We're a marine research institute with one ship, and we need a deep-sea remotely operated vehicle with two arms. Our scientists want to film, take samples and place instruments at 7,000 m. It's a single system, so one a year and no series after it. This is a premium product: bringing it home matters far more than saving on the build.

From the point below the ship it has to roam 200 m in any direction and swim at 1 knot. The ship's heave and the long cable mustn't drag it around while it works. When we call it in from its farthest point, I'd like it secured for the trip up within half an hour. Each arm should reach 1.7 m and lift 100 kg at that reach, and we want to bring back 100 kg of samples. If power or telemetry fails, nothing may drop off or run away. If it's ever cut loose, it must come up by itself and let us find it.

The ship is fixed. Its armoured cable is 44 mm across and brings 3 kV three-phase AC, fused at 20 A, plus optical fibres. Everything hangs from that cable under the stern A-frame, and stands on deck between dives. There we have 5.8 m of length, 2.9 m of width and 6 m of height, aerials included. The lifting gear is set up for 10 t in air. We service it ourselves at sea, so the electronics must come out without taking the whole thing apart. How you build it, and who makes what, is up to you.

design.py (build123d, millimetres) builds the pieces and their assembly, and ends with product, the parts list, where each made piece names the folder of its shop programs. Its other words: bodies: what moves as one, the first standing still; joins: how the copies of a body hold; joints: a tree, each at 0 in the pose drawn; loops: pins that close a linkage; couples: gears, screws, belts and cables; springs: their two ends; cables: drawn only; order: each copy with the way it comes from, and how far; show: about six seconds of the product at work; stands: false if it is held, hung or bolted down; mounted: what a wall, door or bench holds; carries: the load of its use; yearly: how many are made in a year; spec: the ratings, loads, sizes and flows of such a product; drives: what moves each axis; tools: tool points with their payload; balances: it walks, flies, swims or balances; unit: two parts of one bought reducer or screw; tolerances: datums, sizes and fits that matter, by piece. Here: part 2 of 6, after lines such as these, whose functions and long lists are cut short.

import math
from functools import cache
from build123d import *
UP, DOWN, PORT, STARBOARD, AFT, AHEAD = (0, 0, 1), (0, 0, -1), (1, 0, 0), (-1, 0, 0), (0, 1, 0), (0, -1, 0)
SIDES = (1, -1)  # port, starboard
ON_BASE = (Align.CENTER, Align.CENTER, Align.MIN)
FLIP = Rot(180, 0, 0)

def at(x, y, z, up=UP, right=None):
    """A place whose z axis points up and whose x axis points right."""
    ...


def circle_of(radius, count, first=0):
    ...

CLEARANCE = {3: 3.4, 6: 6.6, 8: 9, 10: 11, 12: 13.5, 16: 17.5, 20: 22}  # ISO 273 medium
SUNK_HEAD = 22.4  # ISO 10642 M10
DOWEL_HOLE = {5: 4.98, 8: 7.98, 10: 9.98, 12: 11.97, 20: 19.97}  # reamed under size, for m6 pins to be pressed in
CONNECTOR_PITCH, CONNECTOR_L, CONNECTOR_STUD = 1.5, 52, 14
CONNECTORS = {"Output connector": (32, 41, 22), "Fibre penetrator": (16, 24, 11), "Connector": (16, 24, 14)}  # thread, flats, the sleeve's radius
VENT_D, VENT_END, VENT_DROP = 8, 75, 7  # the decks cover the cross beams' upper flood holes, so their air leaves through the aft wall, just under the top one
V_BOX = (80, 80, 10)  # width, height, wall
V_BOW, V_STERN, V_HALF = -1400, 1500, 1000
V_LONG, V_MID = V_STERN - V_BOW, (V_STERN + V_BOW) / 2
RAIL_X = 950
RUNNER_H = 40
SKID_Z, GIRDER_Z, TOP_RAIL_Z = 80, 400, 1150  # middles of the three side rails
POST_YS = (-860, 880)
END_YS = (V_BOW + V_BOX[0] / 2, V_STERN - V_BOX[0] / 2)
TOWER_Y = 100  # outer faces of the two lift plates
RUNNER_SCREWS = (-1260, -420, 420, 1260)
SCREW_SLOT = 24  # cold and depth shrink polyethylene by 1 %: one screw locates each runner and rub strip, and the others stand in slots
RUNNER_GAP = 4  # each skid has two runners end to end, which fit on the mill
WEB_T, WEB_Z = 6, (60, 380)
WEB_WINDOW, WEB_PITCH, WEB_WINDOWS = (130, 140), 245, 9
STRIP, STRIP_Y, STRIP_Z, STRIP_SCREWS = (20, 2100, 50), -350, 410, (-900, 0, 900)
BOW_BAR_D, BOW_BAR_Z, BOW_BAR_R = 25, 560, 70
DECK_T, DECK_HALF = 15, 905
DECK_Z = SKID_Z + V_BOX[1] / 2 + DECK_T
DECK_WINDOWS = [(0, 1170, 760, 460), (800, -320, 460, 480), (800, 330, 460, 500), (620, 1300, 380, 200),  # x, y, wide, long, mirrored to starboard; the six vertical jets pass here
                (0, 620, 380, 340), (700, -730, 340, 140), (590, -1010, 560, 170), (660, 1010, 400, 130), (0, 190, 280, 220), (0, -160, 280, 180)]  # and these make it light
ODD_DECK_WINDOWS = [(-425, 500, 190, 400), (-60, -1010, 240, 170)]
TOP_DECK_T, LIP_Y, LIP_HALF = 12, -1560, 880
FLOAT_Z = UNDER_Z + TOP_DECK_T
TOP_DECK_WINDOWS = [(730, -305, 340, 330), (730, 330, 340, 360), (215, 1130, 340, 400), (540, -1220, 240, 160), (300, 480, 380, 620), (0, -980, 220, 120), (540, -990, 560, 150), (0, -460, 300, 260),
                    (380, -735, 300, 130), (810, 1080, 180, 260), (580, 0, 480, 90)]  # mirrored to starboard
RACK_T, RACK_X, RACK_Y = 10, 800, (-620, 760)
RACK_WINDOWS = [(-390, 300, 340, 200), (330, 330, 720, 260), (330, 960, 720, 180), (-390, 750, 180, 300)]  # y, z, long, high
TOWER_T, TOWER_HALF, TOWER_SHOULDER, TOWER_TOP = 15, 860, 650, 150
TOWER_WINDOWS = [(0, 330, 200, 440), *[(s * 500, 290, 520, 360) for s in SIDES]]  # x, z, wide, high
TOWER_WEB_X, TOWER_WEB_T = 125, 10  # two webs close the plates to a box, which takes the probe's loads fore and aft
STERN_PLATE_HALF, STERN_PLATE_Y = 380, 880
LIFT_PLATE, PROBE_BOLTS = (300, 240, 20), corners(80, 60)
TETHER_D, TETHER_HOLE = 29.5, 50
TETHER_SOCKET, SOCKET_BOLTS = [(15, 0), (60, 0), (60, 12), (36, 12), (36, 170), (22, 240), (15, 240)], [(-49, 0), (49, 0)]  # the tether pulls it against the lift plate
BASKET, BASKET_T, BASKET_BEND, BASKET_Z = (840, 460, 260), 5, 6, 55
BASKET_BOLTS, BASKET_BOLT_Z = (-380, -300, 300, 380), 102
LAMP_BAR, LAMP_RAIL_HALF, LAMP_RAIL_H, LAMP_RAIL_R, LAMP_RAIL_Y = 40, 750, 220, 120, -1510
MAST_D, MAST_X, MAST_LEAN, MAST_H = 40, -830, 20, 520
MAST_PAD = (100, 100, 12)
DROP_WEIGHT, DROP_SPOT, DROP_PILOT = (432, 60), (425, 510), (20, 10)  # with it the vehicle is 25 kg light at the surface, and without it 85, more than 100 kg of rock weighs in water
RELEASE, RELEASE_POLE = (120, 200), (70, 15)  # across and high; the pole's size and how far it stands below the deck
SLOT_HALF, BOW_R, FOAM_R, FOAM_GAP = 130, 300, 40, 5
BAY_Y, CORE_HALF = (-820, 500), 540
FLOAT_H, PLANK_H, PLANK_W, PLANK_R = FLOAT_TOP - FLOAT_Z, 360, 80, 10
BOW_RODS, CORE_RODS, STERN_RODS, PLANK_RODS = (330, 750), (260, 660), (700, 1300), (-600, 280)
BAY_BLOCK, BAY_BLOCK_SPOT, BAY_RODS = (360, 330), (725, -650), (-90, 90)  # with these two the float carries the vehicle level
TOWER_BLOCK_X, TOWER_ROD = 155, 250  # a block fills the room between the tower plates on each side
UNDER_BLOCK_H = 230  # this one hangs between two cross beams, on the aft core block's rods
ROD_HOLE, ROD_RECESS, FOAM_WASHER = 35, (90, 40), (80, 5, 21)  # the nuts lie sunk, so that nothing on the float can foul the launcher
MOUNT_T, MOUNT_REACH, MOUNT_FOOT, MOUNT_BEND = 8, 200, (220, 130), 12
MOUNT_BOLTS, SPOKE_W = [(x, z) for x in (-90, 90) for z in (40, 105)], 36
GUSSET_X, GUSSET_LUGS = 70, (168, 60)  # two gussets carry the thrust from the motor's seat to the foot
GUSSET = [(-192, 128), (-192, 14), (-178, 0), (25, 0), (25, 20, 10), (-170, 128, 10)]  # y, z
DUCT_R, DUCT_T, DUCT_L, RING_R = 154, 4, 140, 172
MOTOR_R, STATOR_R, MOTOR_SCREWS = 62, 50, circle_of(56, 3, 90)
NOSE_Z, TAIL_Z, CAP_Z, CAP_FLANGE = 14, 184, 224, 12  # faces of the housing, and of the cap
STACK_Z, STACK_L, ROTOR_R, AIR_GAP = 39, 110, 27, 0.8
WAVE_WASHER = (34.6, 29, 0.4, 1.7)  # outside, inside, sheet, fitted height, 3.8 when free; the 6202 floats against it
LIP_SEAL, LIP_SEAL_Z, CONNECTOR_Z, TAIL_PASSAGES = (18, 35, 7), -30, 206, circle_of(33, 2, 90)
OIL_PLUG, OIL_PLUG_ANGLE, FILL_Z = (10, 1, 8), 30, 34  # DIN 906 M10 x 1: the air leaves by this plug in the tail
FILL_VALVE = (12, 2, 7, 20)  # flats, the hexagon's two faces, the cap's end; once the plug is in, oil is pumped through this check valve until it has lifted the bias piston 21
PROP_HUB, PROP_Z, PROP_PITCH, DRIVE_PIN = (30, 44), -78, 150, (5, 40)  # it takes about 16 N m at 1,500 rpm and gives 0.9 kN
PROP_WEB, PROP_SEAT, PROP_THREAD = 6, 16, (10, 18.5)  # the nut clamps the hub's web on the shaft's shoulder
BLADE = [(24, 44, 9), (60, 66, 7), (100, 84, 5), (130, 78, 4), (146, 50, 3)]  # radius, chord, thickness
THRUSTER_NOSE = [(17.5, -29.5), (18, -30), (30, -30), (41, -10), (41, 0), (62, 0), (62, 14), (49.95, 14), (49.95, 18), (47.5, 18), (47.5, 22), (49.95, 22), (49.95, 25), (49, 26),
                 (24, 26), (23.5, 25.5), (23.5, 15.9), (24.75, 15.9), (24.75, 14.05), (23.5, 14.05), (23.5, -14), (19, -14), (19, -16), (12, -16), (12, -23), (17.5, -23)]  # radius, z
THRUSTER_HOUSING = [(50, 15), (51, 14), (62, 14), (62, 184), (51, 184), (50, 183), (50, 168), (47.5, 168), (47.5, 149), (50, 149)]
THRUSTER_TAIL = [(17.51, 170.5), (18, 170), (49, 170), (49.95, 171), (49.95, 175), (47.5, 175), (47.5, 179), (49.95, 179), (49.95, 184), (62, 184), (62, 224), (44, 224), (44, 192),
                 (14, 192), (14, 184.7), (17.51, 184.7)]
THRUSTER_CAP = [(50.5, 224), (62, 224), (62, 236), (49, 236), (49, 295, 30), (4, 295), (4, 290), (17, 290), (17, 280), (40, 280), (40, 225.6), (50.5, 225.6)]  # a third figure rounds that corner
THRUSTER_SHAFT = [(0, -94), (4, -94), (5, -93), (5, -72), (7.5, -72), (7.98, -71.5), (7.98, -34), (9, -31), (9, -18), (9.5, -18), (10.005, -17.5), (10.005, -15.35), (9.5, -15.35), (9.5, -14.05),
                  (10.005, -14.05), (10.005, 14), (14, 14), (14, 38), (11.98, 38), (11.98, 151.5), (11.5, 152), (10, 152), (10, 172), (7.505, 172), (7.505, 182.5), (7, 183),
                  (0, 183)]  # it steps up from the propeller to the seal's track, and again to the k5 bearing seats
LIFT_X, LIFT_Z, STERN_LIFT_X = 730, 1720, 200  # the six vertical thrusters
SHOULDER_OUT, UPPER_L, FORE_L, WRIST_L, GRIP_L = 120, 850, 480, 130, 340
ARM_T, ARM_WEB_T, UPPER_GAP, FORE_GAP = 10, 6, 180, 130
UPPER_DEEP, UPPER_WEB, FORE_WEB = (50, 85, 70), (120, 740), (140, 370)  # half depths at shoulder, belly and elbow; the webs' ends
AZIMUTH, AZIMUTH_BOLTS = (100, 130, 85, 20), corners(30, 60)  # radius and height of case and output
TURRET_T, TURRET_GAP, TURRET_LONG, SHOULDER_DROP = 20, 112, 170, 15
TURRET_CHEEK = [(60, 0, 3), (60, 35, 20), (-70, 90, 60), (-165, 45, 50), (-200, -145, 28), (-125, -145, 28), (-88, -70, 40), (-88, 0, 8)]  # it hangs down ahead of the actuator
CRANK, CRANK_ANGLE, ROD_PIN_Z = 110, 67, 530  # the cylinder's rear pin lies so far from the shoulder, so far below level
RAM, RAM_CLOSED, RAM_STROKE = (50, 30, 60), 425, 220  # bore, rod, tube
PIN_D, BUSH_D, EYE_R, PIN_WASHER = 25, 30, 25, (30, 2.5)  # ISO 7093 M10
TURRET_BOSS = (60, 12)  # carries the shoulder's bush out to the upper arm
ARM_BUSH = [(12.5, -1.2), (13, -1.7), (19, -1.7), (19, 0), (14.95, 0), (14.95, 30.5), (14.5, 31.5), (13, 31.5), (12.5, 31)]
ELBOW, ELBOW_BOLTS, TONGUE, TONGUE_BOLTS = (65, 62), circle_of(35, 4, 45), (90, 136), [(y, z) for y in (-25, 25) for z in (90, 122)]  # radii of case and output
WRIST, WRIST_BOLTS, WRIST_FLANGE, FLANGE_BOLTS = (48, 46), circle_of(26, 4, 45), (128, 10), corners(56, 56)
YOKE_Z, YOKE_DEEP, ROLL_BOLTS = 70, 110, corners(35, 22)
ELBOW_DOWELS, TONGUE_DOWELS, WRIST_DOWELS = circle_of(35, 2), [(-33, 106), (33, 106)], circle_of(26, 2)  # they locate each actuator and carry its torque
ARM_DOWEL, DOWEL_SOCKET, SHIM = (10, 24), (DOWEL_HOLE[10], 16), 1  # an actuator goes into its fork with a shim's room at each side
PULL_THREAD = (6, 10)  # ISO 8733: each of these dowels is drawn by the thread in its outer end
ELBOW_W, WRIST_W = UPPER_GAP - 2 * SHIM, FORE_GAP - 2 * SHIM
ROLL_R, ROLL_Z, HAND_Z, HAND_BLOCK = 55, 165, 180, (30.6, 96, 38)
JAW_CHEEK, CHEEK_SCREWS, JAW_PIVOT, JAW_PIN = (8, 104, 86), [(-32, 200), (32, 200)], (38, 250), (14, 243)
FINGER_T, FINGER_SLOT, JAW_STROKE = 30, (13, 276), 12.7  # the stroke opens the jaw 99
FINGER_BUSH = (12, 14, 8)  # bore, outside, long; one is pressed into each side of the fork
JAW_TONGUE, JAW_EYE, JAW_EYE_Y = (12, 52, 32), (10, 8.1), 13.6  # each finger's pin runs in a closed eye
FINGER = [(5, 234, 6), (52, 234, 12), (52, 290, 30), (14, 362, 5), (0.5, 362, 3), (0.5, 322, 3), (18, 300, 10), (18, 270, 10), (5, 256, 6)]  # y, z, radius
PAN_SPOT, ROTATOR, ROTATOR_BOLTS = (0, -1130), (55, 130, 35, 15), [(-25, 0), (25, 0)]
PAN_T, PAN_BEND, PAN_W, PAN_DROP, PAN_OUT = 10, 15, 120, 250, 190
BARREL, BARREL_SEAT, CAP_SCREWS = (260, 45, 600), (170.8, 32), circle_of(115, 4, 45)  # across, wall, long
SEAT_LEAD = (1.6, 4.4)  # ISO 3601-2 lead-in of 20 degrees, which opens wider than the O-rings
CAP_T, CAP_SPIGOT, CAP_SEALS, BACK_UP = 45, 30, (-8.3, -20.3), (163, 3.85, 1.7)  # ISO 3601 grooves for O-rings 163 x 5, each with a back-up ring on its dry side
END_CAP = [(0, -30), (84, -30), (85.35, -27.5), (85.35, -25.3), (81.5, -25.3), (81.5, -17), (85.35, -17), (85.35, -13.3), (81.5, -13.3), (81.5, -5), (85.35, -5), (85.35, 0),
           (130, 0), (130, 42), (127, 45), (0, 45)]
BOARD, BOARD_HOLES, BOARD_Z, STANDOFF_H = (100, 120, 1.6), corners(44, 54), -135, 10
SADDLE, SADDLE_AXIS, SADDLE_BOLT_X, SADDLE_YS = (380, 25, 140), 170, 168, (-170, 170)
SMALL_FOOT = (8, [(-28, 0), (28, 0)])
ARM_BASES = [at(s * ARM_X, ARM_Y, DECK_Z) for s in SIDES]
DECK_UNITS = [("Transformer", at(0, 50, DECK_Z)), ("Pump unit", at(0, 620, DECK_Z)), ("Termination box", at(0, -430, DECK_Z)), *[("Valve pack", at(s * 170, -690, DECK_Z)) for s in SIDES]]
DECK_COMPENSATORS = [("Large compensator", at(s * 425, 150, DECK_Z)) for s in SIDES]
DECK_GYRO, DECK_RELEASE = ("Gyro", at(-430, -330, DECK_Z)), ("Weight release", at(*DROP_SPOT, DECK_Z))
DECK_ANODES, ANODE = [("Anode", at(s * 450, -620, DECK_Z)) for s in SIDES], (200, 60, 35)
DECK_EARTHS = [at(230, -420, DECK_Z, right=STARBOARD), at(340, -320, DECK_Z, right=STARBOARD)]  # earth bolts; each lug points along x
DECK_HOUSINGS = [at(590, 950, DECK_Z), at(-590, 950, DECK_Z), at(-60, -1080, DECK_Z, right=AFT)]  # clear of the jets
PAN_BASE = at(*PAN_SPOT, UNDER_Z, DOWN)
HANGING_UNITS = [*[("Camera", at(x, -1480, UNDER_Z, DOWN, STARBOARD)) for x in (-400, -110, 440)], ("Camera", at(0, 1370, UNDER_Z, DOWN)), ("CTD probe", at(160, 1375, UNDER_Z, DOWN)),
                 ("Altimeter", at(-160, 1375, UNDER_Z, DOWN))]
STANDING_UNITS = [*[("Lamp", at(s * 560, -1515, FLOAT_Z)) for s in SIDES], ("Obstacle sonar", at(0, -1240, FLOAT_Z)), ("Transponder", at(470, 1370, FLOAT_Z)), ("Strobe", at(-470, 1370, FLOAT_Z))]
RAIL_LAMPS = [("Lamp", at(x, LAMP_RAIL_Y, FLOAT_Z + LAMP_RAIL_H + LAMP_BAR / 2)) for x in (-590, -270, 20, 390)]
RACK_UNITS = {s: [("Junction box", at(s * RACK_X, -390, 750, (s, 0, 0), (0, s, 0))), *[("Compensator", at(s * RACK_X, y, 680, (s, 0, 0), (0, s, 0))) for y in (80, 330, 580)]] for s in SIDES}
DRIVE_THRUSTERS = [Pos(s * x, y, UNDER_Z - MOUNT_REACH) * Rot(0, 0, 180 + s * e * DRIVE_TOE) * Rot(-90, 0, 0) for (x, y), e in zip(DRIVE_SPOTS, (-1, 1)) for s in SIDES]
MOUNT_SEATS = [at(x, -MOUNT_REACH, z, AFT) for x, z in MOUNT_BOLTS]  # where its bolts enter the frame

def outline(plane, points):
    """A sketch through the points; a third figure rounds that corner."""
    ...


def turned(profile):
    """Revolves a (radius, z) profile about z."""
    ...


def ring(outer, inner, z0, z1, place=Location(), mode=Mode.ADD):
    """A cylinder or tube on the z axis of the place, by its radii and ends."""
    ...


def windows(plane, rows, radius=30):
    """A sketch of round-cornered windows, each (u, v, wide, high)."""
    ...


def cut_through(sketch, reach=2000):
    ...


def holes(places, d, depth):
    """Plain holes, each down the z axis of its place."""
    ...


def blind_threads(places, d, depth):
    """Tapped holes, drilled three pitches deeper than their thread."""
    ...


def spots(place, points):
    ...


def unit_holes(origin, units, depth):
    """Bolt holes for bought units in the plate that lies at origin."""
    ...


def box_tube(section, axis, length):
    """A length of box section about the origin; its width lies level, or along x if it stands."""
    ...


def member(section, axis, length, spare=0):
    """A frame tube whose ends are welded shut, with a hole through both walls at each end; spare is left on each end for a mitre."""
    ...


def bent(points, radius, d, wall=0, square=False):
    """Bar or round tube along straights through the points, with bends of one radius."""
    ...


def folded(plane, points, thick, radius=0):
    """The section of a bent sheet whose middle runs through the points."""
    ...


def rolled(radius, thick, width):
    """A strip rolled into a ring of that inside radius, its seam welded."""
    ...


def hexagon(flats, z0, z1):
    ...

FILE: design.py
def make_dowel(d, length):
    with BuildPart() as pin:
        ring(d / 2, 0, 0, length)
        chamfer(pin.edges().filter_by(GeomType.CIRCLE), d / 10)
    return pin.part


def make_pull_dowel():
    with BuildPart() as pin:
        add(make_dowel(*ARM_DOWEL))
        blind_threads([Pos(0, 0, ARM_DOWEL[1])], *PULL_THREAD)
    return pin.part


def make_set_screw(d, length):
    with BuildPart() as screw:
        ring(d / 2, 0, -length, 0)
        add(hexagon(d / 2, -0.6 * d, 0), mode=Mode.SUBTRACT)
    return screw.part


def make_key(key):
    wide, high, long = key
    with BuildPart() as bar:
        with BuildSketch():
            SlotOverall(long, wide)
        extrude(amount=high)
    return bar.part


def make_o_ring(bore, cord):
    with BuildPart() as seal:
        Torus((bore + cord) / 2, cord / 2)
    return seal.part


def make_inner_ring(bearing):
    bore, shoulder, _, wide = bearing
    return rolled(bore / 2, (shoulder - bore) / 2, wide)


def make_outer_ring(bearing):
    _, shoulder, outside, wide = bearing
    return rolled(shoulder / 2 + 0.2, (outside - shoulder) / 2 - 0.2, wide)


# DIN 471 20 x 1.2 and DIN 472 47 x 1.75
EXTERNAL_CIRCLIP_T = 1.2  # ring thickness
EXTERNAL_CIRCLIP_LUG = 4  # height of the lugs, across the ring
EXTERNAL_CIRCLIP_B = 2.6  # ring's width opposite the gap
EXTERNAL_CIRCLIP_HOLE = 2  # plier holes
EXTERNAL_CIRCLIP_WIDE = 4  # width of a lug, along the ring
EXTERNAL_CIRCLIP_GROOVE = 19  # groove diameter
EXTERNAL_CIRCLIP_GAP = 3.6  # gap between the lugs, fitted
INTERNAL_CIRCLIP_T = 1.75  # ring thickness
INTERNAL_CIRCLIP_LUG = 6.4  # height of the lugs, across the ring
INTERNAL_CIRCLIP_B = 4.4  # ring's width opposite the gap
INTERNAL_CIRCLIP_HOLE = 2.5  # plier holes
INTERNAL_CIRCLIP_GROOVE = 49.5  # groove diameter
INTERNAL_CIRCLIP_GAP = 7.3  # gap between the lugs, fitted


def make_external_circlip_ring():
    inner = EXTERNAL_CIRCLIP_GROOVE / 2  # it sits on the groove's floor
    across = EXTERNAL_CIRCLIP_GAP / 2 + EXTERNAL_CIRCLIP_WIDE / 2  # from the middle to a plier hole
    with BuildPart() as ring:
        with BuildSketch() as flat:
            with Locations((0, 0.2 * EXTERNAL_CIRCLIP_B)):
                Circle(inner + 0.8 * EXTERNAL_CIRCLIP_B)  # off centre: the ring thins towards its lugs
            with Locations((-across, -0.6 * inner), (across, -0.6 * inner)):
                Rectangle(EXTERNAL_CIRCLIP_WIDE, inner + EXTERNAL_CIRCLIP_LUG, align=(Align.CENTER, Align.MAX))
            Circle(inner + EXTERNAL_CIRCLIP_LUG, mode=Mode.INTERSECT)
            Circle(inner, mode=Mode.SUBTRACT)
            Rectangle(EXTERNAL_CIRCLIP_GAP, inner + 2 * EXTERNAL_CIRCLIP_LUG, align=(Align.CENTER, Align.MAX), mode=Mode.SUBTRACT)
            fillet(flat.vertices(), 0.15 * EXTERNAL_CIRCLIP_B)
            down = math.sqrt((inner + EXTERNAL_CIRCLIP_LUG - EXTERNAL_CIRCLIP_HOLE) ** 2 - across**2)
            with Locations((-across, -down), (across, -down)):
                Circle(EXTERNAL_CIRCLIP_HOLE / 2, mode=Mode.SUBTRACT)  # for the pliers
        extrude(amount=EXTERNAL_CIRCLIP_T)
    return ring.part


def make_internal_circlip_ring():
    outer = INTERNAL_CIRCLIP_GROOVE / 2  # it presses on the groove's floor
    reach, across = outer - INTERNAL_CIRCLIP_LUG + INTERNAL_CIRCLIP_HOLE, INTERNAL_CIRCLIP_GAP / 2 + INTERNAL_CIRCLIP_HOLE  # a plier hole from the middle of the ring, and of the gap
    turn = math.asin(across / reach)
    with BuildPart() as ring:
        with BuildSketch() as flat:
            Circle(outer + INTERNAL_CIRCLIP_B)
            with Locations((0, -0.2 * INTERNAL_CIRCLIP_B)):
                Circle(outer - 0.8 * INTERNAL_CIRCLIP_B, mode=Mode.SUBTRACT)  # off centre: the ring thins towards its lugs
            with Locations(Location((0, 0, 0), (0, 0, math.degrees(turn)))):
                with Locations((-INTERNAL_CIRCLIP_GAP / 4, -outer)):
                    Rectangle(2 * INTERNAL_CIRCLIP_HOLE + INTERNAL_CIRCLIP_GAP / 2, 2 * INTERNAL_CIRCLIP_LUG)
            mirror(about=Plane.YZ)
            Circle(outer, mode=Mode.INTERSECT)
            Rectangle(INTERNAL_CIRCLIP_GAP, 2 * outer, align=(Align.CENTER, Align.MAX), mode=Mode.SUBTRACT)
            fillet(flat.vertices(), 0.2 * INTERNAL_CIRCLIP_B)
            with Locations(*[(side * across, -reach * math.cos(turn)) for side in (-1, 1)]):
                Circle(INTERNAL_CIRCLIP_HOLE / 2, mode=Mode.SUBTRACT)  # for the pliers
        extrude(amount=INTERNAL_CIRCLIP_T)
    return ring.part


def make_wave_washer():
    outside, inside, thick, high = WAVE_WASHER
    wave = (high - thick) / 2
    edges = [Edge.make_spline([(x, y, wave + wave * math.cos(3 * math.atan2(y, x))) for x, y in circle_of(d / 2, 36)], periodic=True) for d in (inside, outside)]
    with BuildPart() as washer:
        extrude(Face.make_surface_from_curves(*edges), thick, dir=UP)
    return washer.part


def make_oil_plug():
    d, _, long = OIL_PLUG
    with BuildPart() as plug:
        ring(d / 2, 0, -long, 0)
        add(hexagon(5, -4, 0), mode=Mode.SUBTRACT)
    return plug.part


def make_fill_valve():
    (d, _, long), (flats, low, high, end) = OIL_PLUG, FILL_VALVE
    with BuildPart() as valve:
        turned([(0, -long), (d / 2, -long), (d / 2, high), (flats / 2 - 0.5, high), (flats / 2 - 0.5, end, 2), (0, end)])
        add(hexagon(flats, low, high))
    return valve.part


def make_back_up_ring():
    bore, deep, thick = BACK_UP
    return rolled(bore / 2, deep, thick)


def make_pin_washer():
    return rolled(5.25, PIN_WASHER[0] / 2 - 5.25, PIN_WASHER[1])


def make_standoff():
    with BuildPart() as post:
        add(hexagon(5.5, 0, STANDOFF_H))
        ring(1.5, 0, -6, 0)
        holes([Pos(0, 0, STANDOFF_H)], 3, 7)
    return post.part


LUG_T, LUG_END = 2, (38, 0, 5)


def make_earth_lug():
    with BuildPart() as lug:
        ring(10, 0, 0, LUG_T)
        Box(22, 8, LUG_T, align=(Align.MIN, Align.CENTER, Align.MIN))
        ring(LUG_END[2] - 0.5, 0, -20, 0, at(*LUG_END, PORT))
        holes([Pos(0, 0, LUG_T)], 10.5, LUG_T)
    return lug.part


def make_connector(name):
    """A bulkhead connector with its plug and locking sleeve."""
    thread, flats, sleeve = CONNECTORS[name]
    r = thread / 2
    with BuildPart() as connector:
        add(hexagon(flats, 0, 10))
        turned([(0, -CONNECTOR_STUD), (r, -CONNECTOR_STUD), (r, 10), (r + 2, 10), (r + 2, 16), (sleeve, 16), (sleeve, 38), (r + 2, 42), (r, CONNECTOR_L), (0, CONNECTOR_L)])
    return connector.part


# ======== Vehicle frame ========
def make_skid_rail():
    with BuildPart() as rail:
        box_tube(V_BOX, "Y", V_LONG)
        holes([at(0, y, -V_BOX[1] / 2, DOWN) for y in RUNNER_SCREWS], 10, V_BOX[2])
    return rail.part


def make_girder_rail():
    with BuildPart() as rail:
        box_tube(V_BOX, "Y", V_LONG)
        holes([at(s * V_BOX[0] / 2, STRIP_Y + y - V_MID, STRIP_Z - GIRDER_Z, (s, 0, 0)) for y in STRIP_SCREWS for s in SIDES], 10, V_BOX[2])
    return rail.part


def make_top_rail():
    with BuildPart() as rail:
        box_tube(V_BOX, "Y", V_LONG)
        holes([Pos(0, y - V_MID, V_BOX[1] / 2) for y in PLANK_RODS], CLEARANCE[20], V_BOX[1])
    return rail.part


def make_cross_beam(section=V_BOX):
    wide, high, wall = section
    length = 2 * RAIL_X - V_BOX[0]
    with BuildPart() as beam:
        add(member(section, "X", length))
        holes([at(s * (length / 2 - VENT_END), wide / 2, high / 2 - wall - VENT_DROP, AFT) for s in SIDES], VENT_D, wall)
    return beam.part


def make_bow_beam():
    with BuildPart() as beam:
        add(make_cross_beam())
        holes([at(x, -V_BOX[0] / 2, BASKET_BOLT_Z - SKID_Z, AHEAD) for x in BASKET_BOLTS], 10, V_BOX[2])
    return beam.part


def make_girder_stud():
    return member(V_BOX, "Z", GIRDER_Z - SKID_Z - V_BOX[1])


def make_frame_post():
    return member(V_BOX, "Z", TOP_RAIL_Z - GIRDER_Z - V_BOX[1])


def make_skid_web():
    low, high = WEB_Z
    bay = (POST_YS[0] + END_YS[0]) / 2
    with BuildPart() as web:
        extrude(windows(Plane.YZ, [(V_MID, (low + high) / 2, V_LONG, high - low)], 10), WEB_T / 2, both=True)
        row = [(POST_YS[0] + 180 + k * WEB_PITCH, (SKID_Z + GIRDER_Z) / 2, *WEB_WINDOW) for k in range(WEB_WINDOWS)]
        cut_through(windows(Plane.YZ, [(bay, 280, 380, 140), *row]))
    return web.part


def sunk_holes(places, depth):
    with Locations(*places):
        CounterSinkHole(CLEARANCE[10] / 2, SUNK_HEAD / 2, depth, 90)


def sunk_slots(places, depth):
    """Countersunk slots, each along the x axis of its place."""
    for place in places:
        for wide, deep, taper in ((CLEARANCE[10], depth, 0), (SUNK_HEAD, (SUNK_HEAD - CLEARANCE[10]) / 2, 45)):
            with BuildSketch(Plane(place)) as slot:
                SlotCenterToCenter(SCREW_SLOT, wide)
            extrude(slot.sketch, -deep, taper=taper, mode=Mode.SUBTRACT)


def make_runner():
    """It runs along y from the middle of the skid."""
    joint, end, (fixed, sliding) = RUNNER_GAP / 2, V_LONG / 2, RUNNER_SCREWS[2:]
    with BuildPart() as runner:
        extrude(outline(Plane.YZ, [(joint, 0), (end - RUNNER_H, 0), (end, RUNNER_H), (joint, RUNNER_H)]), V_BOX[0] / 2, both=True)
        sunk_holes([at(0, fixed, 0, DOWN)], RUNNER_H)
        sunk_slots([at(0, sliding, 0, DOWN, AFT)], RUNNER_H)
    return runner.part


def make_rub_strip():
    fore, fixed, aft = STRIP_SCREWS
    with BuildPart() as strip:
        Box(*STRIP)
        sunk_holes([at(STRIP[0] / 2, fixed, 0, PORT)], STRIP[0])
        sunk_slots([at(STRIP[0] / 2, y, 0, PORT, AFT) for y in (fore, aft)], STRIP[0])
    return strip.part


BOW_BAR = [(0, END_YS[0], GIRDER_Z + V_BOX[1] / 2), (0, END_YS[0], BOW_BAR_Z), (0, POST_YS[0] - V_BOX[0] / 2, BOW_BAR_Z)]


def make_bow_bar():
    return bent(BOW_BAR, BOW_BAR_R, BOW_BAR_D)


def saddle_threads(origin, housings, depth):
    holes([origin.inverse() * place * Pos(s * SADDLE_BOLT_X, y) for place in housings for s in SIDES for y in SADDLE_YS], 10, depth)


def mirrored(rows):
    """Windows, each with its image on the other side."""
    return [(s * x, *rest) for x, *rest in rows for s in SIDES]


def make_deck():
    origin = Pos(0, 0, DECK_Z)
    with BuildPart() as deck:
        extrude(windows(Plane.XY, [(0, V_MID, 2 * DECK_HALF, V_LONG - 20)], 10), -DECK_T)
        cut_through(windows(Plane.XY, mirrored(DECK_WINDOWS) + ODD_DECK_WINDOWS))
        holes([Pos(*DROP_SPOT)], RELEASE_POLE[0] + 2, DECK_T)
        unit_holes(origin, [*DECK_UNITS, *DECK_COMPENSATORS, *DECK_ANODES, DECK_GYRO, DECK_RELEASE, *[("Azimuth case", place) for place in ARM_BASES]], DECK_T)
        holes([origin.inverse() * spot for spot in DECK_EARTHS], 10, DECK_T)
        saddle_threads(origin, DECK_HOUSINGS, DECK_T)
    return deck.part


BOW_BLOCK_Y, CORE_Y, STERN_BLOCK_X = (V_BOW + BAY_Y[0]) / 2, (TOWER_Y - BAY_Y[0]) / 2, (CORE_HALF + FOAM_GAP + V_HALF) / 2
PLANK_X, PLANK_Y = V_HALF - PLANK_W / 2, sum(BAY_Y) / 2
LONG_RODS = [*[(s * x, BOW_BLOCK_Y) for s in SIDES for x in BOW_RODS], *[(0, -y) for y in CORE_RODS], *[(s * STERN_BLOCK_X, y) for s in SIDES for y in STERN_RODS],
             *[(s * BAY_BLOCK_SPOT[0] + x, BAY_BLOCK_SPOT[1]) for s in SIDES for x in BAY_RODS], *[(s * TOWER_ROD, 0) for s in SIDES]]
SHORT_RODS, THROUGH_RODS = [(s * RAIL_X, y) for s in SIDES for y in PLANK_RODS], [(0, y) for y in CORE_RODS]


def make_top_deck():
    origin, edge = Pos(0, 0, FLOAT_Z), RAIL_X + V_BOX[0] / 2 - 10
    side = [(LIP_HALF, LIP_Y, 40), (LIP_HALF, V_BOW + 10, 20), (edge, V_BOW + 10, 20), (edge, V_STERN - 10, 20)]
    with BuildPart() as deck:
        extrude(outline(Plane.XY, side + [(-x, y, r) for x, y, r in side[::-1]]), -TOP_DECK_T)
        cut_through(windows(Plane.XY, mirrored(TOP_DECK_WINDOWS)))
        holes([Location()], 2 * TETHER_HOLE, TOP_DECK_T)
        holes([Pos(MAST_X, LAMP_RAIL_Y)], MAST_D + 0.1, TOP_DECK_T)
        holes([Pos(*p) for p in LONG_RODS + SHORT_RODS + THROUGH_RODS], CLEARANCE[20], TOP_DECK_T)
        holes([origin.inverse() * place * seat for place in DRIVE_THRUSTERS for seat in MOUNT_SEATS], 12, TOP_DECK_T)
        unit_holes(origin, [*HANGING_UNITS, *STANDING_UNITS, ("Rotator case", PAN_BASE)], TOP_DECK_T)
    return deck.part


def make_side_rack():
    with BuildPart() as rack:
        top = TOP_RAIL_Z - V_BOX[1] / 2
        extrude(windows(Plane.YZ, [(sum(RACK_Y) / 2, (DECK_Z + top) / 2, RACK_Y[1] - RACK_Y[0], top - DECK_Z)], 10), RACK_T / 2, both=True)
        cut_through(windows(Plane.YZ, RACK_WINDOWS))
        unit_holes(Pos(RACK_X - RACK_T / 2, 0, 0), RACK_UNITS[1], RACK_T)
    return rack.part


def make_tower_plate():
    side = [(TOWER_HALF, 0, 5), (TOWER_HALF, TOWER_SHOULDER, 30), (TOWER_TOP, FLOAT_H, 30)]
    with BuildPart() as plate:
        extrude(outline(Plane.XZ, side + [(-x, z, r) for x, z, r in side[::-1]]), TOWER_T / 2, both=True)
        cut_through(windows(Plane.XZ, TOWER_WINDOWS, 90))
        holes([at(s * LIFT_X + x, TOWER_T / 2, LIFT_Z + z - FLOAT_Z, AFT) for s in SIDES for x, z in MOUNT_BOLTS], 12, TOWER_T)
    return plate.part


TOWER_GAP = 2 * (TOWER_Y - TOWER_T)


def make_tower_web():
    with BuildPart() as web:
        extrude(windows(Plane.YZ, [(0, FLOAT_H / 2, TOWER_GAP, FLOAT_H)], 3), TOWER_WEB_T / 2, both=True)
    return web.part


def make_stern_plate():
    with BuildPart() as plate:
        extrude(windows(Plane.XZ, [(0, TOWER_SHOULDER / 2, 2 * STERN_PLATE_HALF, TOWER_SHOULDER)], 10), TOWER_T / 2, both=True)
        cut_through(windows(Plane.XZ, [(0, 280, 560, 360)], 90))
        holes([at(s * STERN_LIFT_X + x, TOWER_T / 2, LIFT_Z + z - FLOAT_Z, AFT) for s in SIDES for x, z in MOUNT_BOLTS], 12, TOWER_T)
    return plate.part


def flat_plate(size, radius=10):
    """A round-cornered plate that hangs below z = 0."""
    extrude(windows(Plane.XY, [(0, 0, *size[:2])], radius), -size[2])


def make_lift_plate():
    with BuildPart() as plate:
        flat_plate(LIFT_PLATE)
        Hole(TETHER_HOLE / 2)
        holes(spots(Location(), PROBE_BOLTS), CLEARANCE[20], LIFT_PLATE[2])
        holes(spots(Location(), SOCKET_BOLTS), 8, LIFT_PLATE[2])
    return plate.part


SOCKET_FLANGE = TETHER_SOCKET[2][1]


def make_tether_socket():
    with BuildPart() as socket:
        turned(TETHER_SOCKET)
        holes(spots(Pos(0, 0, SOCKET_FLANGE), SOCKET_BOLTS), CLEARANCE[8], SOCKET_FLANGE)
    return socket.part


LAMP_RAIL = [(s * LAMP_RAIL_HALF, 0, z) for s, z in ((-1, 0), (-1, LAMP_RAIL_H), (1, LAMP_RAIL_H), (1, 0))]


def make_lamp_rail():
    with BuildPart() as rail:
        add(bent(LAMP_RAIL, LAMP_RAIL_R, LAMP_BAR, square=True))
        unit_holes(Pos(0, LAMP_RAIL_Y, FLOAT_Z), RAIL_LAMPS, LAMP_BAR)
    return rail.part


MAST_OUT = 300 * math.tan(math.radians(MAST_LEAN))
MAST = [(0, 0, -TOP_DECK_T), (0, 0, 110), (-MAST_OUT, 0, 410), (-MAST_OUT, 0, MAST_H)]


def make_strobe_mast():
    return bent(MAST, LAMP_RAIL_R, MAST_D)


def make_mast_pad():
    with BuildPart() as pad:
        flat_plate(MAST_PAD, 20)
        holes(spots(Location(), SMALL_FOOT[1]), CLEARANCE[8], MAST_PAD[2])
    return pad.part


def make_drop_weight():
    across, thick = DROP_WEIGHT
    with BuildPart() as weight:
        ring(across / 2, 0, -thick, 0)
        holes([Location()], DROP_PILOT[0] + 2, thick)
    return weight.part


BASKET_FOLD = [(-BASKET[1] + BASKET_T / 2, BASKET[2]), (-BASKET[1] + BASKET_T / 2, BASKET_T / 2), (-BASKET_T / 2, BASKET_T / 2), (-BASKET_T / 2, BASKET[2])]
BASKET_DRAINS = [(70 * k, -BASKET[1] / 2 + y, 40, 140) for k in range(-5, 6) for y in (-90, 90)]


def make_basket():
    with BuildPart() as basket:
        extrude(folded(Plane.YZ, BASKET_FOLD, BASKET_T, BASKET_BEND), BASKET[0] / 2 - BASKET_T, both=True)
        cut_through(windows(Plane.XY, BASKET_DRAINS, 15), 2 * BASKET_T)
        holes([at(x, 0, BASKET_BOLT_Z - BASKET_Z, AFT) for x in BASKET_BOLTS], CLEARANCE[10], BASKET_T)
    return basket.part


def make_basket_end():
    with BuildPart() as end:
        extrude(windows(Plane.YZ, [(-BASKET[1] / 2, BASKET[2] / 2, BASKET[1], BASKET[2])], BASKET_BEND + BASKET_T), BASKET_T / 2, both=True)
    return end.part


# ======== Float ========
def foam_block(plan, rods, high=FLOAT_H, sunk=(Location(),)):
    """It stands about z = 0, with the nuts' recesses in the faces that sunk turns up."""
    with BuildPart() as block:
        extrude(outline(Plane.XY, plan), high / 2, both=True)
        holes([Pos(*p, high / 2) for p in rods], ROD_HOLE, high)
        for face in sunk:
            holes([face * Pos(*p, high / 2) for p in rods], *ROD_RECESS)
    return block.part


def foam_plan(x0, x1, long, corner=FOAM_R):
    return [(x0, -long / 2, FOAM_R), (x1, -long / 2, corner), (x1, long / 2, FOAM_R), (x0, long / 2, FOAM_R)]


STERN_BLOCK_Y = (V_STERN + BAY_Y[1]) / 2


def make_bow_block():
    return foam_block(foam_plan(SLOT_HALF, V_HALF, BAY_Y[0] - V_BOW, BOW_R), [(x, 0) for x in BOW_RODS], sunk=(Location(), FLIP))  # turned over, it serves to starboard


def make_core_block():
    return foam_block(foam_plan(-CORE_HALF, CORE_HALF, -BAY_Y[0] - TOWER_Y - 2 * FOAM_GAP), [(0, y - CORE_Y) for y in CORE_RODS])


def make_bay_block():
    wide, long = BAY_BLOCK
    return foam_block(foam_plan(-wide / 2, wide / 2, long), [(x, 0) for x in BAY_RODS])


def make_stern_block(high, sunk=()):
    return foam_block(foam_plan(STERN_BLOCK_X - V_HALF, V_HALF - STERN_BLOCK_X, V_STERN - BAY_Y[1]), [(0, y - STERN_BLOCK_Y) for y in STERN_RODS], high, sunk)


def make_tower_block():
    side = [(TOWER_BLOCK_X, 0), (TOWER_HALF, 0), (TOWER_HALF, TOWER_SHOULDER, FOAM_R), (TOWER_BLOCK_X, FLOAT_H)]
    with BuildPart() as block:
        extrude(outline(Plane.XZ, side), TOWER_GAP / 2 - FOAM_GAP, both=True)
        holes([Pos(TOWER_ROD, 0, FLOAT_H)], ROD_HOLE, FLOAT_H)
        holes([Pos(TOWER_ROD, 0, FLOAT_H)], *ROD_RECESS)
    return block.part


UNDER_BLOCK_Y, UNDER_BLOCK_L = (TOWER_Y + POST_YS[1]) / 2, POST_YS[1] - TOWER_Y - V_BOX[0] - 2 * FOAM_GAP

def make_under_block():
    return foam_block(foam_plan(-CORE_HALF, CORE_HALF, UNDER_BLOCK_L), [(0, y - UNDER_BLOCK_Y) for y in CORE_RODS], UNDER_BLOCK_H, [Rot(0, 180, 0)])


def make_side_plank():
    with BuildPart() as plank:
        extrude(windows(Plane.XZ, [(0, 0, PLANK_W, PLANK_H)], PLANK_R), (BAY_Y[1] - BAY_Y[0]) / 2 - FOAM_GAP, both=True)
        with BuildSketch(), Locations(*[(RAIL_X - PLANK_X, y - PLANK_Y) for y in PLANK_RODS]):
            SlotOverall(ROD_HOLE, CLEARANCE[20], rotation=90)  # depth shrinks the foam along its rail, so the rods stand in slots
        extrude(amount=PLANK_H / 2, both=True, mode=Mode.SUBTRACT)
    return plank.part


def make_foam_washer():
    outside, thick, bore = FOAM_WASHER
    return rolled(bore / 2, (outside - bore) / 2, thick)


# ======== Thruster ========
def spider():
    """The mount in plan, as far as its bend: a hub for the motor, three spokes, a ring for the duct."""
    with BuildSketch() as plan:
        Circle(RING_R)
        with Locations((0, MOUNT_T + MOUNT_BEND - MOUNT_REACH)):
            Rectangle(MOUNT_FOOT[0], MOUNT_REACH / 2, align=(Align.CENTER, Align.MIN))
        Circle(DUCT_R, mode=Mode.SUBTRACT)
        Circle(MOTOR_R + 8)
        RectangleRounded(*GUSSET_LUGS, 8)
        with PolarLocations(0, 3, start_angle=-90):
            Rectangle(DUCT_R + 5, SPOKE_W, align=(Align.MIN, Align.CENTER))
        Circle(THRUSTER_NOSE[4][0] + 0.25, mode=Mode.SUBTRACT)
        with Locations(*MOTOR_SCREWS):
            Circle(CLEARANCE[6] / 2, mode=Mode.SUBTRACT)
    return plan.sketch


MOUNT_FOLD = [(MOUNT_T / 2 - MOUNT_REACH, MOUNT_FOOT[1]), (MOUNT_T / 2 - MOUNT_REACH, -MOUNT_T / 2), (-RING_R, -MOUNT_T / 2)]


def make_thruster_mount():
    with BuildPart() as mount:
        extrude(spider(), -MOUNT_T)
        extrude(folded(Plane.YZ, MOUNT_FOLD, MOUNT_T, MOUNT_BEND), MOUNT_FOOT[0] / 2, both=True)
        holes([seat * Pos(0, 0, MOUNT_T) for seat in MOUNT_SEATS], CLEARANCE[12], MOUNT_T)
    return mount.part


def make_mount_gusset():
    with BuildPart() as gusset:
        extrude(outline(Plane.YZ, GUSSET), MOUNT_T / 2, both=True)
    return gusset.part


def make_duct():
    return rolled(DUCT_R, DUCT_T, DUCT_L)


def make_thruster_nose():
    with BuildPart() as nose:
        turned(THRUSTER_NOSE)
        holes(spots(Pos(0, 0, NOSE_Z), MOTOR_SCREWS), CLEARANCE[6], NOSE_Z)
    return nose.part


FILL_SEAT, BLEED_SEAT = [Rot(0, 0, OIL_PLUG_ANGLE) * at(MOTOR_R, 0, z, PORT) for z in (FILL_Z, CONNECTOR_Z)]


def make_thruster_housing():
    with BuildPart() as housing:
        turned(THRUSTER_HOUSING)
        holes([FILL_SEAT], OIL_PLUG[0], 20)
        blind_threads([Pos(x, y, z) * way for x, y in MOTOR_SCREWS for z, way in ((NOSE_Z, FLIP), (TAIL_Z, Location()))], 6, 16)
    return housing.part


CONNECTOR_SEAT = at(0, 2 - MOTOR_R, CONNECTOR_Z, AHEAD)  # on a flat, toward the mount's foot


def make_thruster_tail():
    with BuildPart() as tail:
        turned(THRUSTER_TAIL)
        holes(spots(Pos(0, 0, CAP_Z), MOTOR_SCREWS), CLEARANCE[6], CAP_Z - TAIL_Z)
        holes(spots(Pos(0, 0, CAP_Z), TAIL_PASSAGES), 12, CAP_Z - TAIL_Z + NOSE_Z)  # for the oil and the leads
        with Locations(CONNECTOR_SEAT):
            Box(MOTOR_R, 2 * CAP_Z, 5, align=ON_BASE, mode=Mode.SUBTRACT)
        holes([CONNECTOR_SEAT], CONNECTORS["Connector"][0], 20)
        holes([BLEED_SEAT], OIL_PLUG[0], 20)
    return tail.part


def make_thruster_cap():
    with BuildPart() as cap:
        turned(THRUSTER_CAP)  # the sea presses on the diaphragm through the hole in its crown
        holes(spots(Pos(0, 0, CAP_Z + CAP_FLANGE), MOTOR_SCREWS), CLEARANCE[6], CAP_FLANGE)
    return cap.part


DRIVE_PIN_SPOT = at(0, 0, PROP_Z + PROP_HUB[1] - DRIVE_PIN[0] + 1, PORT)


def make_thruster_shaft():
    with BuildPart() as shaft:
        turned(THRUSTER_SHAFT)
        with Locations(DRIVE_PIN_SPOT):
            Hole(DOWEL_HOLE[DRIVE_PIN[0]] / 2)
    return shaft.part


def blade_angle(radius):
    return math.degrees(math.atan(PROP_PITCH / (2 * math.pi * radius)))


def make_propeller():
    radius, long = PROP_HUB
    with BuildPart(mode=Mode.PRIVATE) as blade:
        for r, chord, thick in BLADE:
            with BuildSketch(Plane.YZ.offset(r)):
                with BuildLine():
                    for edge in (-90, 90):  # leading and trailing
                        EllipticalCenterArc((0, long / 2), chord / 2, thick / 2, start_angle=edge, arc_size=180, rotation=blade_angle(r))
                make_face()
        loft()
    with BuildPart(mode=Mode.PRIVATE) as slot:  # takes the drive pin
        Box(DRIVE_PIN[1] + 2, DRIVE_PIN[0] + 0.3, 3 * DRIVE_PIN[0] - 1)
        fillet(slot.edges(), 0.8)
    with BuildPart() as propeller:
        turned([(0, 0), (radius - 4, 0), (radius, 4), (radius, long), (0, long)])
        with PolarLocations(0, 3, start_angle=90):
            add(blade.part)
        fillet([edge for edge in propeller.edges().filter_by(GeomType.BSPLINE) if abs(math.hypot(edge.center().X, edge.center().Y) - radius) < 0.01], 2)  # the blades' roots
        bore = PROP_SEAT / 2 + 0.15
        revolve(outline(Plane.XZ, [(0, PROP_WEB), (bore, PROP_WEB, 0.6), (bore, long), (0, long)]), Axis.Z, mode=Mode.SUBTRACT)
        Hole(CLEARANCE[PROP_THREAD[0]] / 2)
        add(Pos(0, 0, long) * slot.part, mode=Mode.SUBTRACT)
    return propeller.part


def make_stator():
    bore = ROTOR_R + AIR_GAP
    with BuildPart() as stator:
        ring(STATOR_R - 0.02, bore, 0, STACK_L)
        ring(STATOR_R - 5, bore + 3, -10, STACK_L + 10)  # the windings' ends
    return stator.part


def make_rotor():
    return rolled(12, ROTOR_R - 12, STACK_L + 2)


def make_lip_seal():
    r, outside, wide = LIP_SEAL[0] / 2, LIP_SEAL[1] / 2, LIP_SEAL[2]
    with BuildPart() as seal:
        turned([(r + 1.5, 0), (outside, 0), (outside, wide), (outside - 2, wide), (outside - 2, 2), (r + 2.2, 2), (r + 2.4, 6.6), (r + 1.6, 6.6), (r, 5), (r + 1.4, 2)])
    return seal.part


def make_diaphragm():
    with BuildPart() as diaphragm:
        turned([(50, 0), (50, 2), (38.5, 2), (36, 26), (0, 26), (0, 24), (34.2, 24), (36.7, 0)])
    return diaphragm.part


# ======== Arm ========
def side_holes(thick, points, d):
    """Holes through a plate that lies about the YZ plane, at (y, z)."""
    holes([at(thick / 2, y, z, PORT) for y, z in points], d, thick)


SHOULDER_SPOT = (-SHOULDER_OUT, -SHOULDER_DROP)  # y, z in the turret
CRANK_SPOT = (SHOULDER_SPOT[0] - CRANK * math.cos(math.radians(CRANK_ANGLE)), SHOULDER_SPOT[1] - CRANK * math.sin(math.radians(CRANK_ANGLE)))


def make_turret_base():
    with BuildPart() as base:
        extrude(windows(Plane.XY, [(0, 0, TURRET_GAP, TURRET_LONG)], 15), TURRET_T)
        holes(spots(Pos(0, 0, TURRET_T), AZIMUTH_BOLTS), CLEARANCE[12], TURRET_T)
    return base.part


def make_turret_cheek():
    with BuildPart() as cheek:
        extrude(outline(Plane.YZ, TURRET_CHEEK), TURRET_T / 2, both=True)
        side_holes(TURRET_T, [SHOULDER_SPOT], BUSH_D)
        side_holes(TURRET_T, [CRANK_SPOT], PIN_D)
    return cheek.part


def make_turret_boss():
    return rolled(BUSH_D / 2, (TURRET_BOSS[0] - BUSH_D) / 2, TURRET_BOSS[1])


def make_arm_bush():
    with BuildPart() as bush:
        turned(ARM_BUSH)
    return bush.part


def pin_profile(grip):
    r = PIN_D / 2 - 0.025
    return [(0, -6), (17, -6), (17.5, -5.5), (17.5, 0), (r, 0), (r, grip - 0.7), (r - 1, grip + 0.3), (0, grip + 0.3)]


LONG_GRIP, SHORT_GRIP = UPPER_GAP + 2 * ARM_T, TURRET_GAP + 2 * TURRET_T


def make_arm_pin(grip):
    with BuildPart() as pin:
        turned(pin_profile(grip))
        blind_threads([Pos(0, 0, grip + 0.3)], 10, 20)
    return pin.part


def fork_holes(z, bolts, dowels):
    """For the screws and dowels of an actuator whose axis lies at z."""
    side_holes(ARM_T, [(y, z + v) for y, v in bolts], CLEARANCE[10])
    side_holes(ARM_T, [(y, z + v) for y, v in dowels], DOWEL_HOLE[ARM_DOWEL[0]])


def make_shim(size, bolts, dowels):
    """Round, if size is a radius."""
    with BuildPart() as shim:
        with BuildSketch(Plane.YZ) as face:
            add(windows(Plane.XY, [size], 3)) if isinstance(size, tuple) else Circle(size)
        extrude(face.sketch, SHIM / 2, both=True)
        side_holes(SHIM, bolts + dowels, CLEARANCE[10])
    return shim.part


TONGUE_SHIM = (0, TONGUE[1] - 32, TONGUE[0], 64)  # y, z, wide, long


def make_upper_arm_side():
    root, belly, end = UPPER_DEEP
    side = [(root - 4, -root, 44), (belly, 230, 300), (end, UPPER_L + end, 66)]
    with BuildPart() as plate:
        extrude(outline(Plane.YZ, side + [(-y, z, r) for y, z, r in side[::-1]]), ARM_T / 2, both=True)
        side_holes(ARM_T, [(0, 0), (0, ROD_PIN_Z)], PIN_D)
        fork_holes(UPPER_L, ELBOW_BOLTS, ELBOW_DOWELS)
    return plate.part


def make_upper_arm_web():
    with BuildPart() as web:
        flat_plate((UPPER_GAP, UPPER_WEB[1] - UPPER_WEB[0], ARM_WEB_T), 2)
    return web.part


def make_forearm_side():
    side = [(55, ELBOW[0] + 5, 10), (WRIST[0], FORE_L + WRIST[0], 46)]
    with BuildPart() as plate:
        extrude(outline(Plane.YZ, side + [(-y, z, r) for y, z, r in side[::-1]]), ARM_T / 2, both=True)
        fork_holes(0, TONGUE_BOLTS, TONGUE_DOWELS)
        fork_holes(FORE_L, WRIST_BOLTS, WRIST_DOWELS)
    return plate.part


def make_forearm_web():
    with BuildPart() as web:
        flat_plate((FORE_GAP, FORE_WEB[1] - FORE_WEB[0], ARM_WEB_T), 2)
    return web.part


def make_yoke_cheek():
    side = [(YOKE_DEEP / 2 - 5, YOKE_Z, 2), (WRIST[0], -WRIST[0], 46)]
    with BuildPart() as cheek:
        extrude(outline(Plane.YZ, side + [(-y, z, r) for y, z, r in side[::-1]]), ARM_T / 2, both=True)
        fork_holes(0, WRIST_BOLTS, WRIST_DOWELS)
    return cheek.part


def make_yoke_base():
    with BuildPart() as base:
        flat_plate((FORE_GAP + 2 * ARM_T + 10, YOKE_DEEP, ARM_T), 5)
        holes(spots(Location(), ROLL_BOLTS), CLEARANCE[8], ARM_T)
    return base.part


def make_jaw_cheek():
    thick, wide, long = JAW_CHEEK
    with BuildPart() as cheek:
        extrude(windows(Plane.YZ, [(0, HAND_Z + long / 2, wide, long)], 14), thick / 2, both=True)  # the grip presses it on the roll motor's flange
        side_holes(thick, CHEEK_SCREWS, CLEARANCE[8])
        side_holes(thick, [(s * JAW_PIVOT[0], JAW_PIVOT[1]) for s in SIDES], DOWEL_HOLE[12])
    return cheek.part


def make_finger():
    with BuildPart() as finger:
        extrude(outline(Plane.YZ, FINGER), FINGER_T / 2, both=True)
        side_holes(FINGER_T, [JAW_PIVOT], FINGER_BUSH[1])
        side_holes(FINGER_T, [JAW_PIN], DOWEL_HOLE[8])
        Box(FINGER_SLOT[0], 200, FINGER_SLOT[1], align=ON_BASE, mode=Mode.SUBTRACT)  # the fork that takes the piston's tongue
    return finger.part


def make_finger_bush():
    bore, outside, long = FINGER_BUSH
    with BuildPart() as bush:
        ring(outside / 2 + 0.02, bore / 2 + 0.025, -long, 0)
    return bush.part


def rotary_case(name, sizes):
    """An actuator that stands on its foot and turns about z."""
    radius, high, output, _ = sizes
    with BuildPart() as case:
        turned([(0, 0), (radius, 0), (radius, 25), (radius - 5, 28), (radius - 5, high - 24), (radius, high - 21), (radius, high - 3), (radius - 3, high), (0.7 * output + 0.05, high),
                (0.7 * output + 0.05, 40), (0, 40)])
        foot_threads(name)
    return case.part


def rotary_output(sizes, bolts, thread):
    _, high, output, thick = sizes
    with BuildPart() as spindle:
        turned([(0, 40.1), (0.7 * output, 40.1), (0.7 * output, high + 0.5), (output, high + 0.5), (output, high + thick), (0, high + thick)])
        holes(spots(Pos(0, 0, high + thick), bolts), thread, thick - 0.5)
    return spindle.part


def make_azimuth_case():
    return rotary_case("Azimuth case", AZIMUTH)


def make_azimuth_output():
    return rotary_output(AZIMUTH, AZIMUTH_BOLTS, 12)


ALONG_X = at(0, 0, 0, PORT)
THREAD_DEPTH = 22  # of the tapped holes in bought units


def spool_seats(gap, bolts):
    return [at(s * gap / 2, y, z, (s, 0, 0)) for s in SIDES for y, z in bolts]


def spool(radii, wide, bolts, dowels):
    """The output of an actuator that turns about x, with a flange at each end."""
    with BuildPart() as output:
        ring(radii[1] - 10, 0, -wide / 2, wide / 2, ALONG_X)
        for s in SIDES:
            ring(radii[1], 0, s * (wide / 2 - 10.8), s * wide / 2, ALONG_X)
        rims = output.edges().filter_by(GeomType.CIRCLE).group_by(Axis.X)
        chamfer(rims[0] + rims[-1], 1)
        holes(spool_seats(wide, bolts), 10, THREAD_DEPTH)
        holes(spool_seats(wide, dowels), *DOWEL_SOCKET)
    return output.part


def make_elbow_case():
    with BuildPart() as case:
        Box(WRIST_W, *TONGUE, align=ON_BASE)
        chamfer(case.edges().group_by(Axis.Z)[-1], 1)
        ring(ELBOW[0], 0, 11 - ELBOW_W / 2, ELBOW_W / 2 - 11, ALONG_X)
        ring(ELBOW[1] - 9.95, 0, -ELBOW_W, ELBOW_W, ALONG_X, Mode.SUBTRACT)
        holes(spool_seats(WRIST_W, TONGUE_BOLTS), 10, THREAD_DEPTH)
        holes(spool_seats(WRIST_W, TONGUE_DOWELS), *DOWEL_SOCKET)
    return case.part


def make_elbow_output():
    return spool(ELBOW, ELBOW_W, ELBOW_BOLTS, ELBOW_DOWELS)


def make_wrist_case():
    wide, thick = WRIST_FLANGE
    with BuildPart() as case:
        ring(WRIST[0], 0, 11 - WRIST_W / 2, WRIST_W / 2 - 11, ALONG_X)
        Box(FORE_GAP - 40, 80, WRIST_L / 2, align=ON_BASE)
        extrude(windows(Plane.XY.offset(WRIST_L / 2), [(0, 0, wide, wide)], 8), -thick)
        ring(WRIST[1] - 9.95, 0, -FORE_GAP, FORE_GAP, ALONG_X, Mode.SUBTRACT)
        holes(spots(Pos(0, 0, WRIST_L / 2), FLANGE_BOLTS), CLEARANCE[8], thick)
    return case.part


def make_wrist_output():
    return spool(WRIST, WRIST_W, WRIST_BOLTS, WRIST_DOWELS)


ROLL_FOOT = YOKE_Z + ARM_T


def make_roll_case():
    with BuildPart() as case:
        turned([(0, ROLL_FOOT), (ROLL_R, ROLL_FOOT), (ROLL_R, ROLL_Z - 5), (ROLL_R - 5, ROLL_Z), (30.05, ROLL_Z), (30.05, ROLL_FOOT + 25), (0, ROLL_FOOT + 25)])
        holes(spots(Pos(0, 0, ROLL_FOOT) * FLIP, ROLL_BOLTS), 8, THREAD_DEPTH)
    return case.part


PISTON_Z = (125, 140)  # with the jaw shut


def make_roll_output():
    with BuildPart() as output:
        turned([(0, ROLL_FOOT + 25.1), (30, ROLL_FOOT + 25.1), (30, ROLL_Z + 0.5), (ROLL_R - 5, ROLL_Z + 0.5), (ROLL_R - 5, HAND_Z), (0, HAND_Z)])
        with Locations((0, 0, HAND_Z)):
            Box(*HAND_BLOCK, align=ON_BASE)
        ring(22.5, 0, PISTON_Z[0], PISTON_Z[1] + JAW_STROKE, mode=Mode.SUBTRACT)  # the jaw's cylinder
        ring(10.05, 0, PISTON_Z[1], HAND_Z + HAND_BLOCK[2], mode=Mode.SUBTRACT)
        side_holes(HAND_BLOCK[0], CHEEK_SCREWS, 8)
    return output.part


def make_jaw_piston():
    tongue_z = HAND_Z + HAND_BLOCK[2] + 8
    with BuildPart() as piston:
        ring(22.45, 0, *PISTON_Z)
        ring(10, 0, PISTON_Z[1], tongue_z)
        with Locations((0, 0, tongue_z)):
            Box(*JAW_TONGUE, align=ON_BASE)
        with BuildSketch(Plane.YZ) as eyes:
            with Locations(*[(s * JAW_EYE_Y, JAW_PIN[1]) for s in SIDES]):
                SlotOverall(*JAW_EYE)
        cut_through(eyes.sketch)
    return piston.part


RAM_NECK, RAM_PISTON = 30, (50, 90)


def make_ram_barrel():
    """Its rear pin lies along x, and it points along z."""
    bore, rod, tube = RAM
    front = RAM_CLOSED - RAM_NECK - 10
    with BuildPart() as barrel:
        ring(tube / 2, 0, RAM_NECK, front)
        ring(18, 0, 0, RAM_NECK)
        ring(EYE_R, 0, 0.5 - TURRET_GAP / 2, TURRET_GAP / 2 - 0.5, ALONG_X)
        ring(PIN_D / 2, 0, -TURRET_GAP, TURRET_GAP, ALONG_X, Mode.SUBTRACT)
        ring(bore / 2, 0, RAM_PISTON[0], RAM_PISTON[1] + RAM_STROKE, mode=Mode.SUBTRACT)
        ring(rod / 2 + 0.05, 0, RAM_PISTON[1], front, mode=Mode.SUBTRACT)
    return barrel.part


def make_ram_rod():
    bore, rod, _ = RAM
    eye = Pos(0, 0, RAM_CLOSED) * ALONG_X
    with BuildPart() as piston:
        ring(bore / 2 - 0.05, 0, *RAM_PISTON)
        ring(rod / 2, 0, RAM_PISTON[1], RAM_CLOSED)
        ring(EYE_R, 0, 0.5 - UPPER_GAP / 2, UPPER_GAP / 2 - 0.5, eye)
        ring(PIN_D / 2, 0, -UPPER_GAP, UPPER_GAP, eye, Mode.SUBTRACT)
    return piston.part


# ======== Camera head ========
PAN_FOLD = [(-ROTATOR[2] - 10, PAN_T / 2), (PAN_OUT + PAN_T / 2, PAN_T / 2), (PAN_OUT + PAN_T / 2, PAN_DROP + ROTATOR[0])]
TILT_SPOT = at(PAN_OUT, 0, PAN_DROP, STARBOARD, UP)


def make_pan_bracket():
    with BuildPart() as bracket:
        extrude(folded(Plane.XZ, PAN_FOLD, PAN_T, PAN_BEND), PAN_W / 2, both=True)
        holes(spots(Pos(0, 0, PAN_T), ROTATOR_BOLTS), CLEARANCE[8], PAN_T)
        unit_holes(Location(), [("Rotator case", TILT_SPOT)], PAN_T)
    return bracket.part


def make_rotator_case():
    return rotary_case("Rotator case", ROTATOR)


def make_rotator_output():
    return rotary_output(ROTATOR, ROTATOR_BOLTS, 8)


# ======== One-atmosphere housing ========
def make_barrel():
    across, wall, long = BARREL
    ends = [Pos(0, 0, long / 2), FLIP * Pos(0, 0, long / 2)]
    with BuildPart() as barrel:
        ring(across / 2, across / 2 - wall, -long / 2, long / 2)
        holes(ends, *BARREL_SEAT)
        with Locations(*ends):
            Cone(BARREL_SEAT[0] / 2, BARREL_SEAT[0] / 2 + SEAT_LEAD[0], SEAT_LEAD[1], align=(Align.CENTER, Align.CENTER, Align.MAX), mode=Mode.SUBTRACT)
        blind_threads([spot for end in ends for spot in spots(end, CAP_SCREWS)], 10, 20)
    return barrel.part


def make_blind_cap():
    with BuildPart() as cap:
        turned(END_CAP)
        holes(spots(Pos(0, 0, CAP_T), CAP_SCREWS), CLEARANCE[10], CAP_T)
    return cap.part
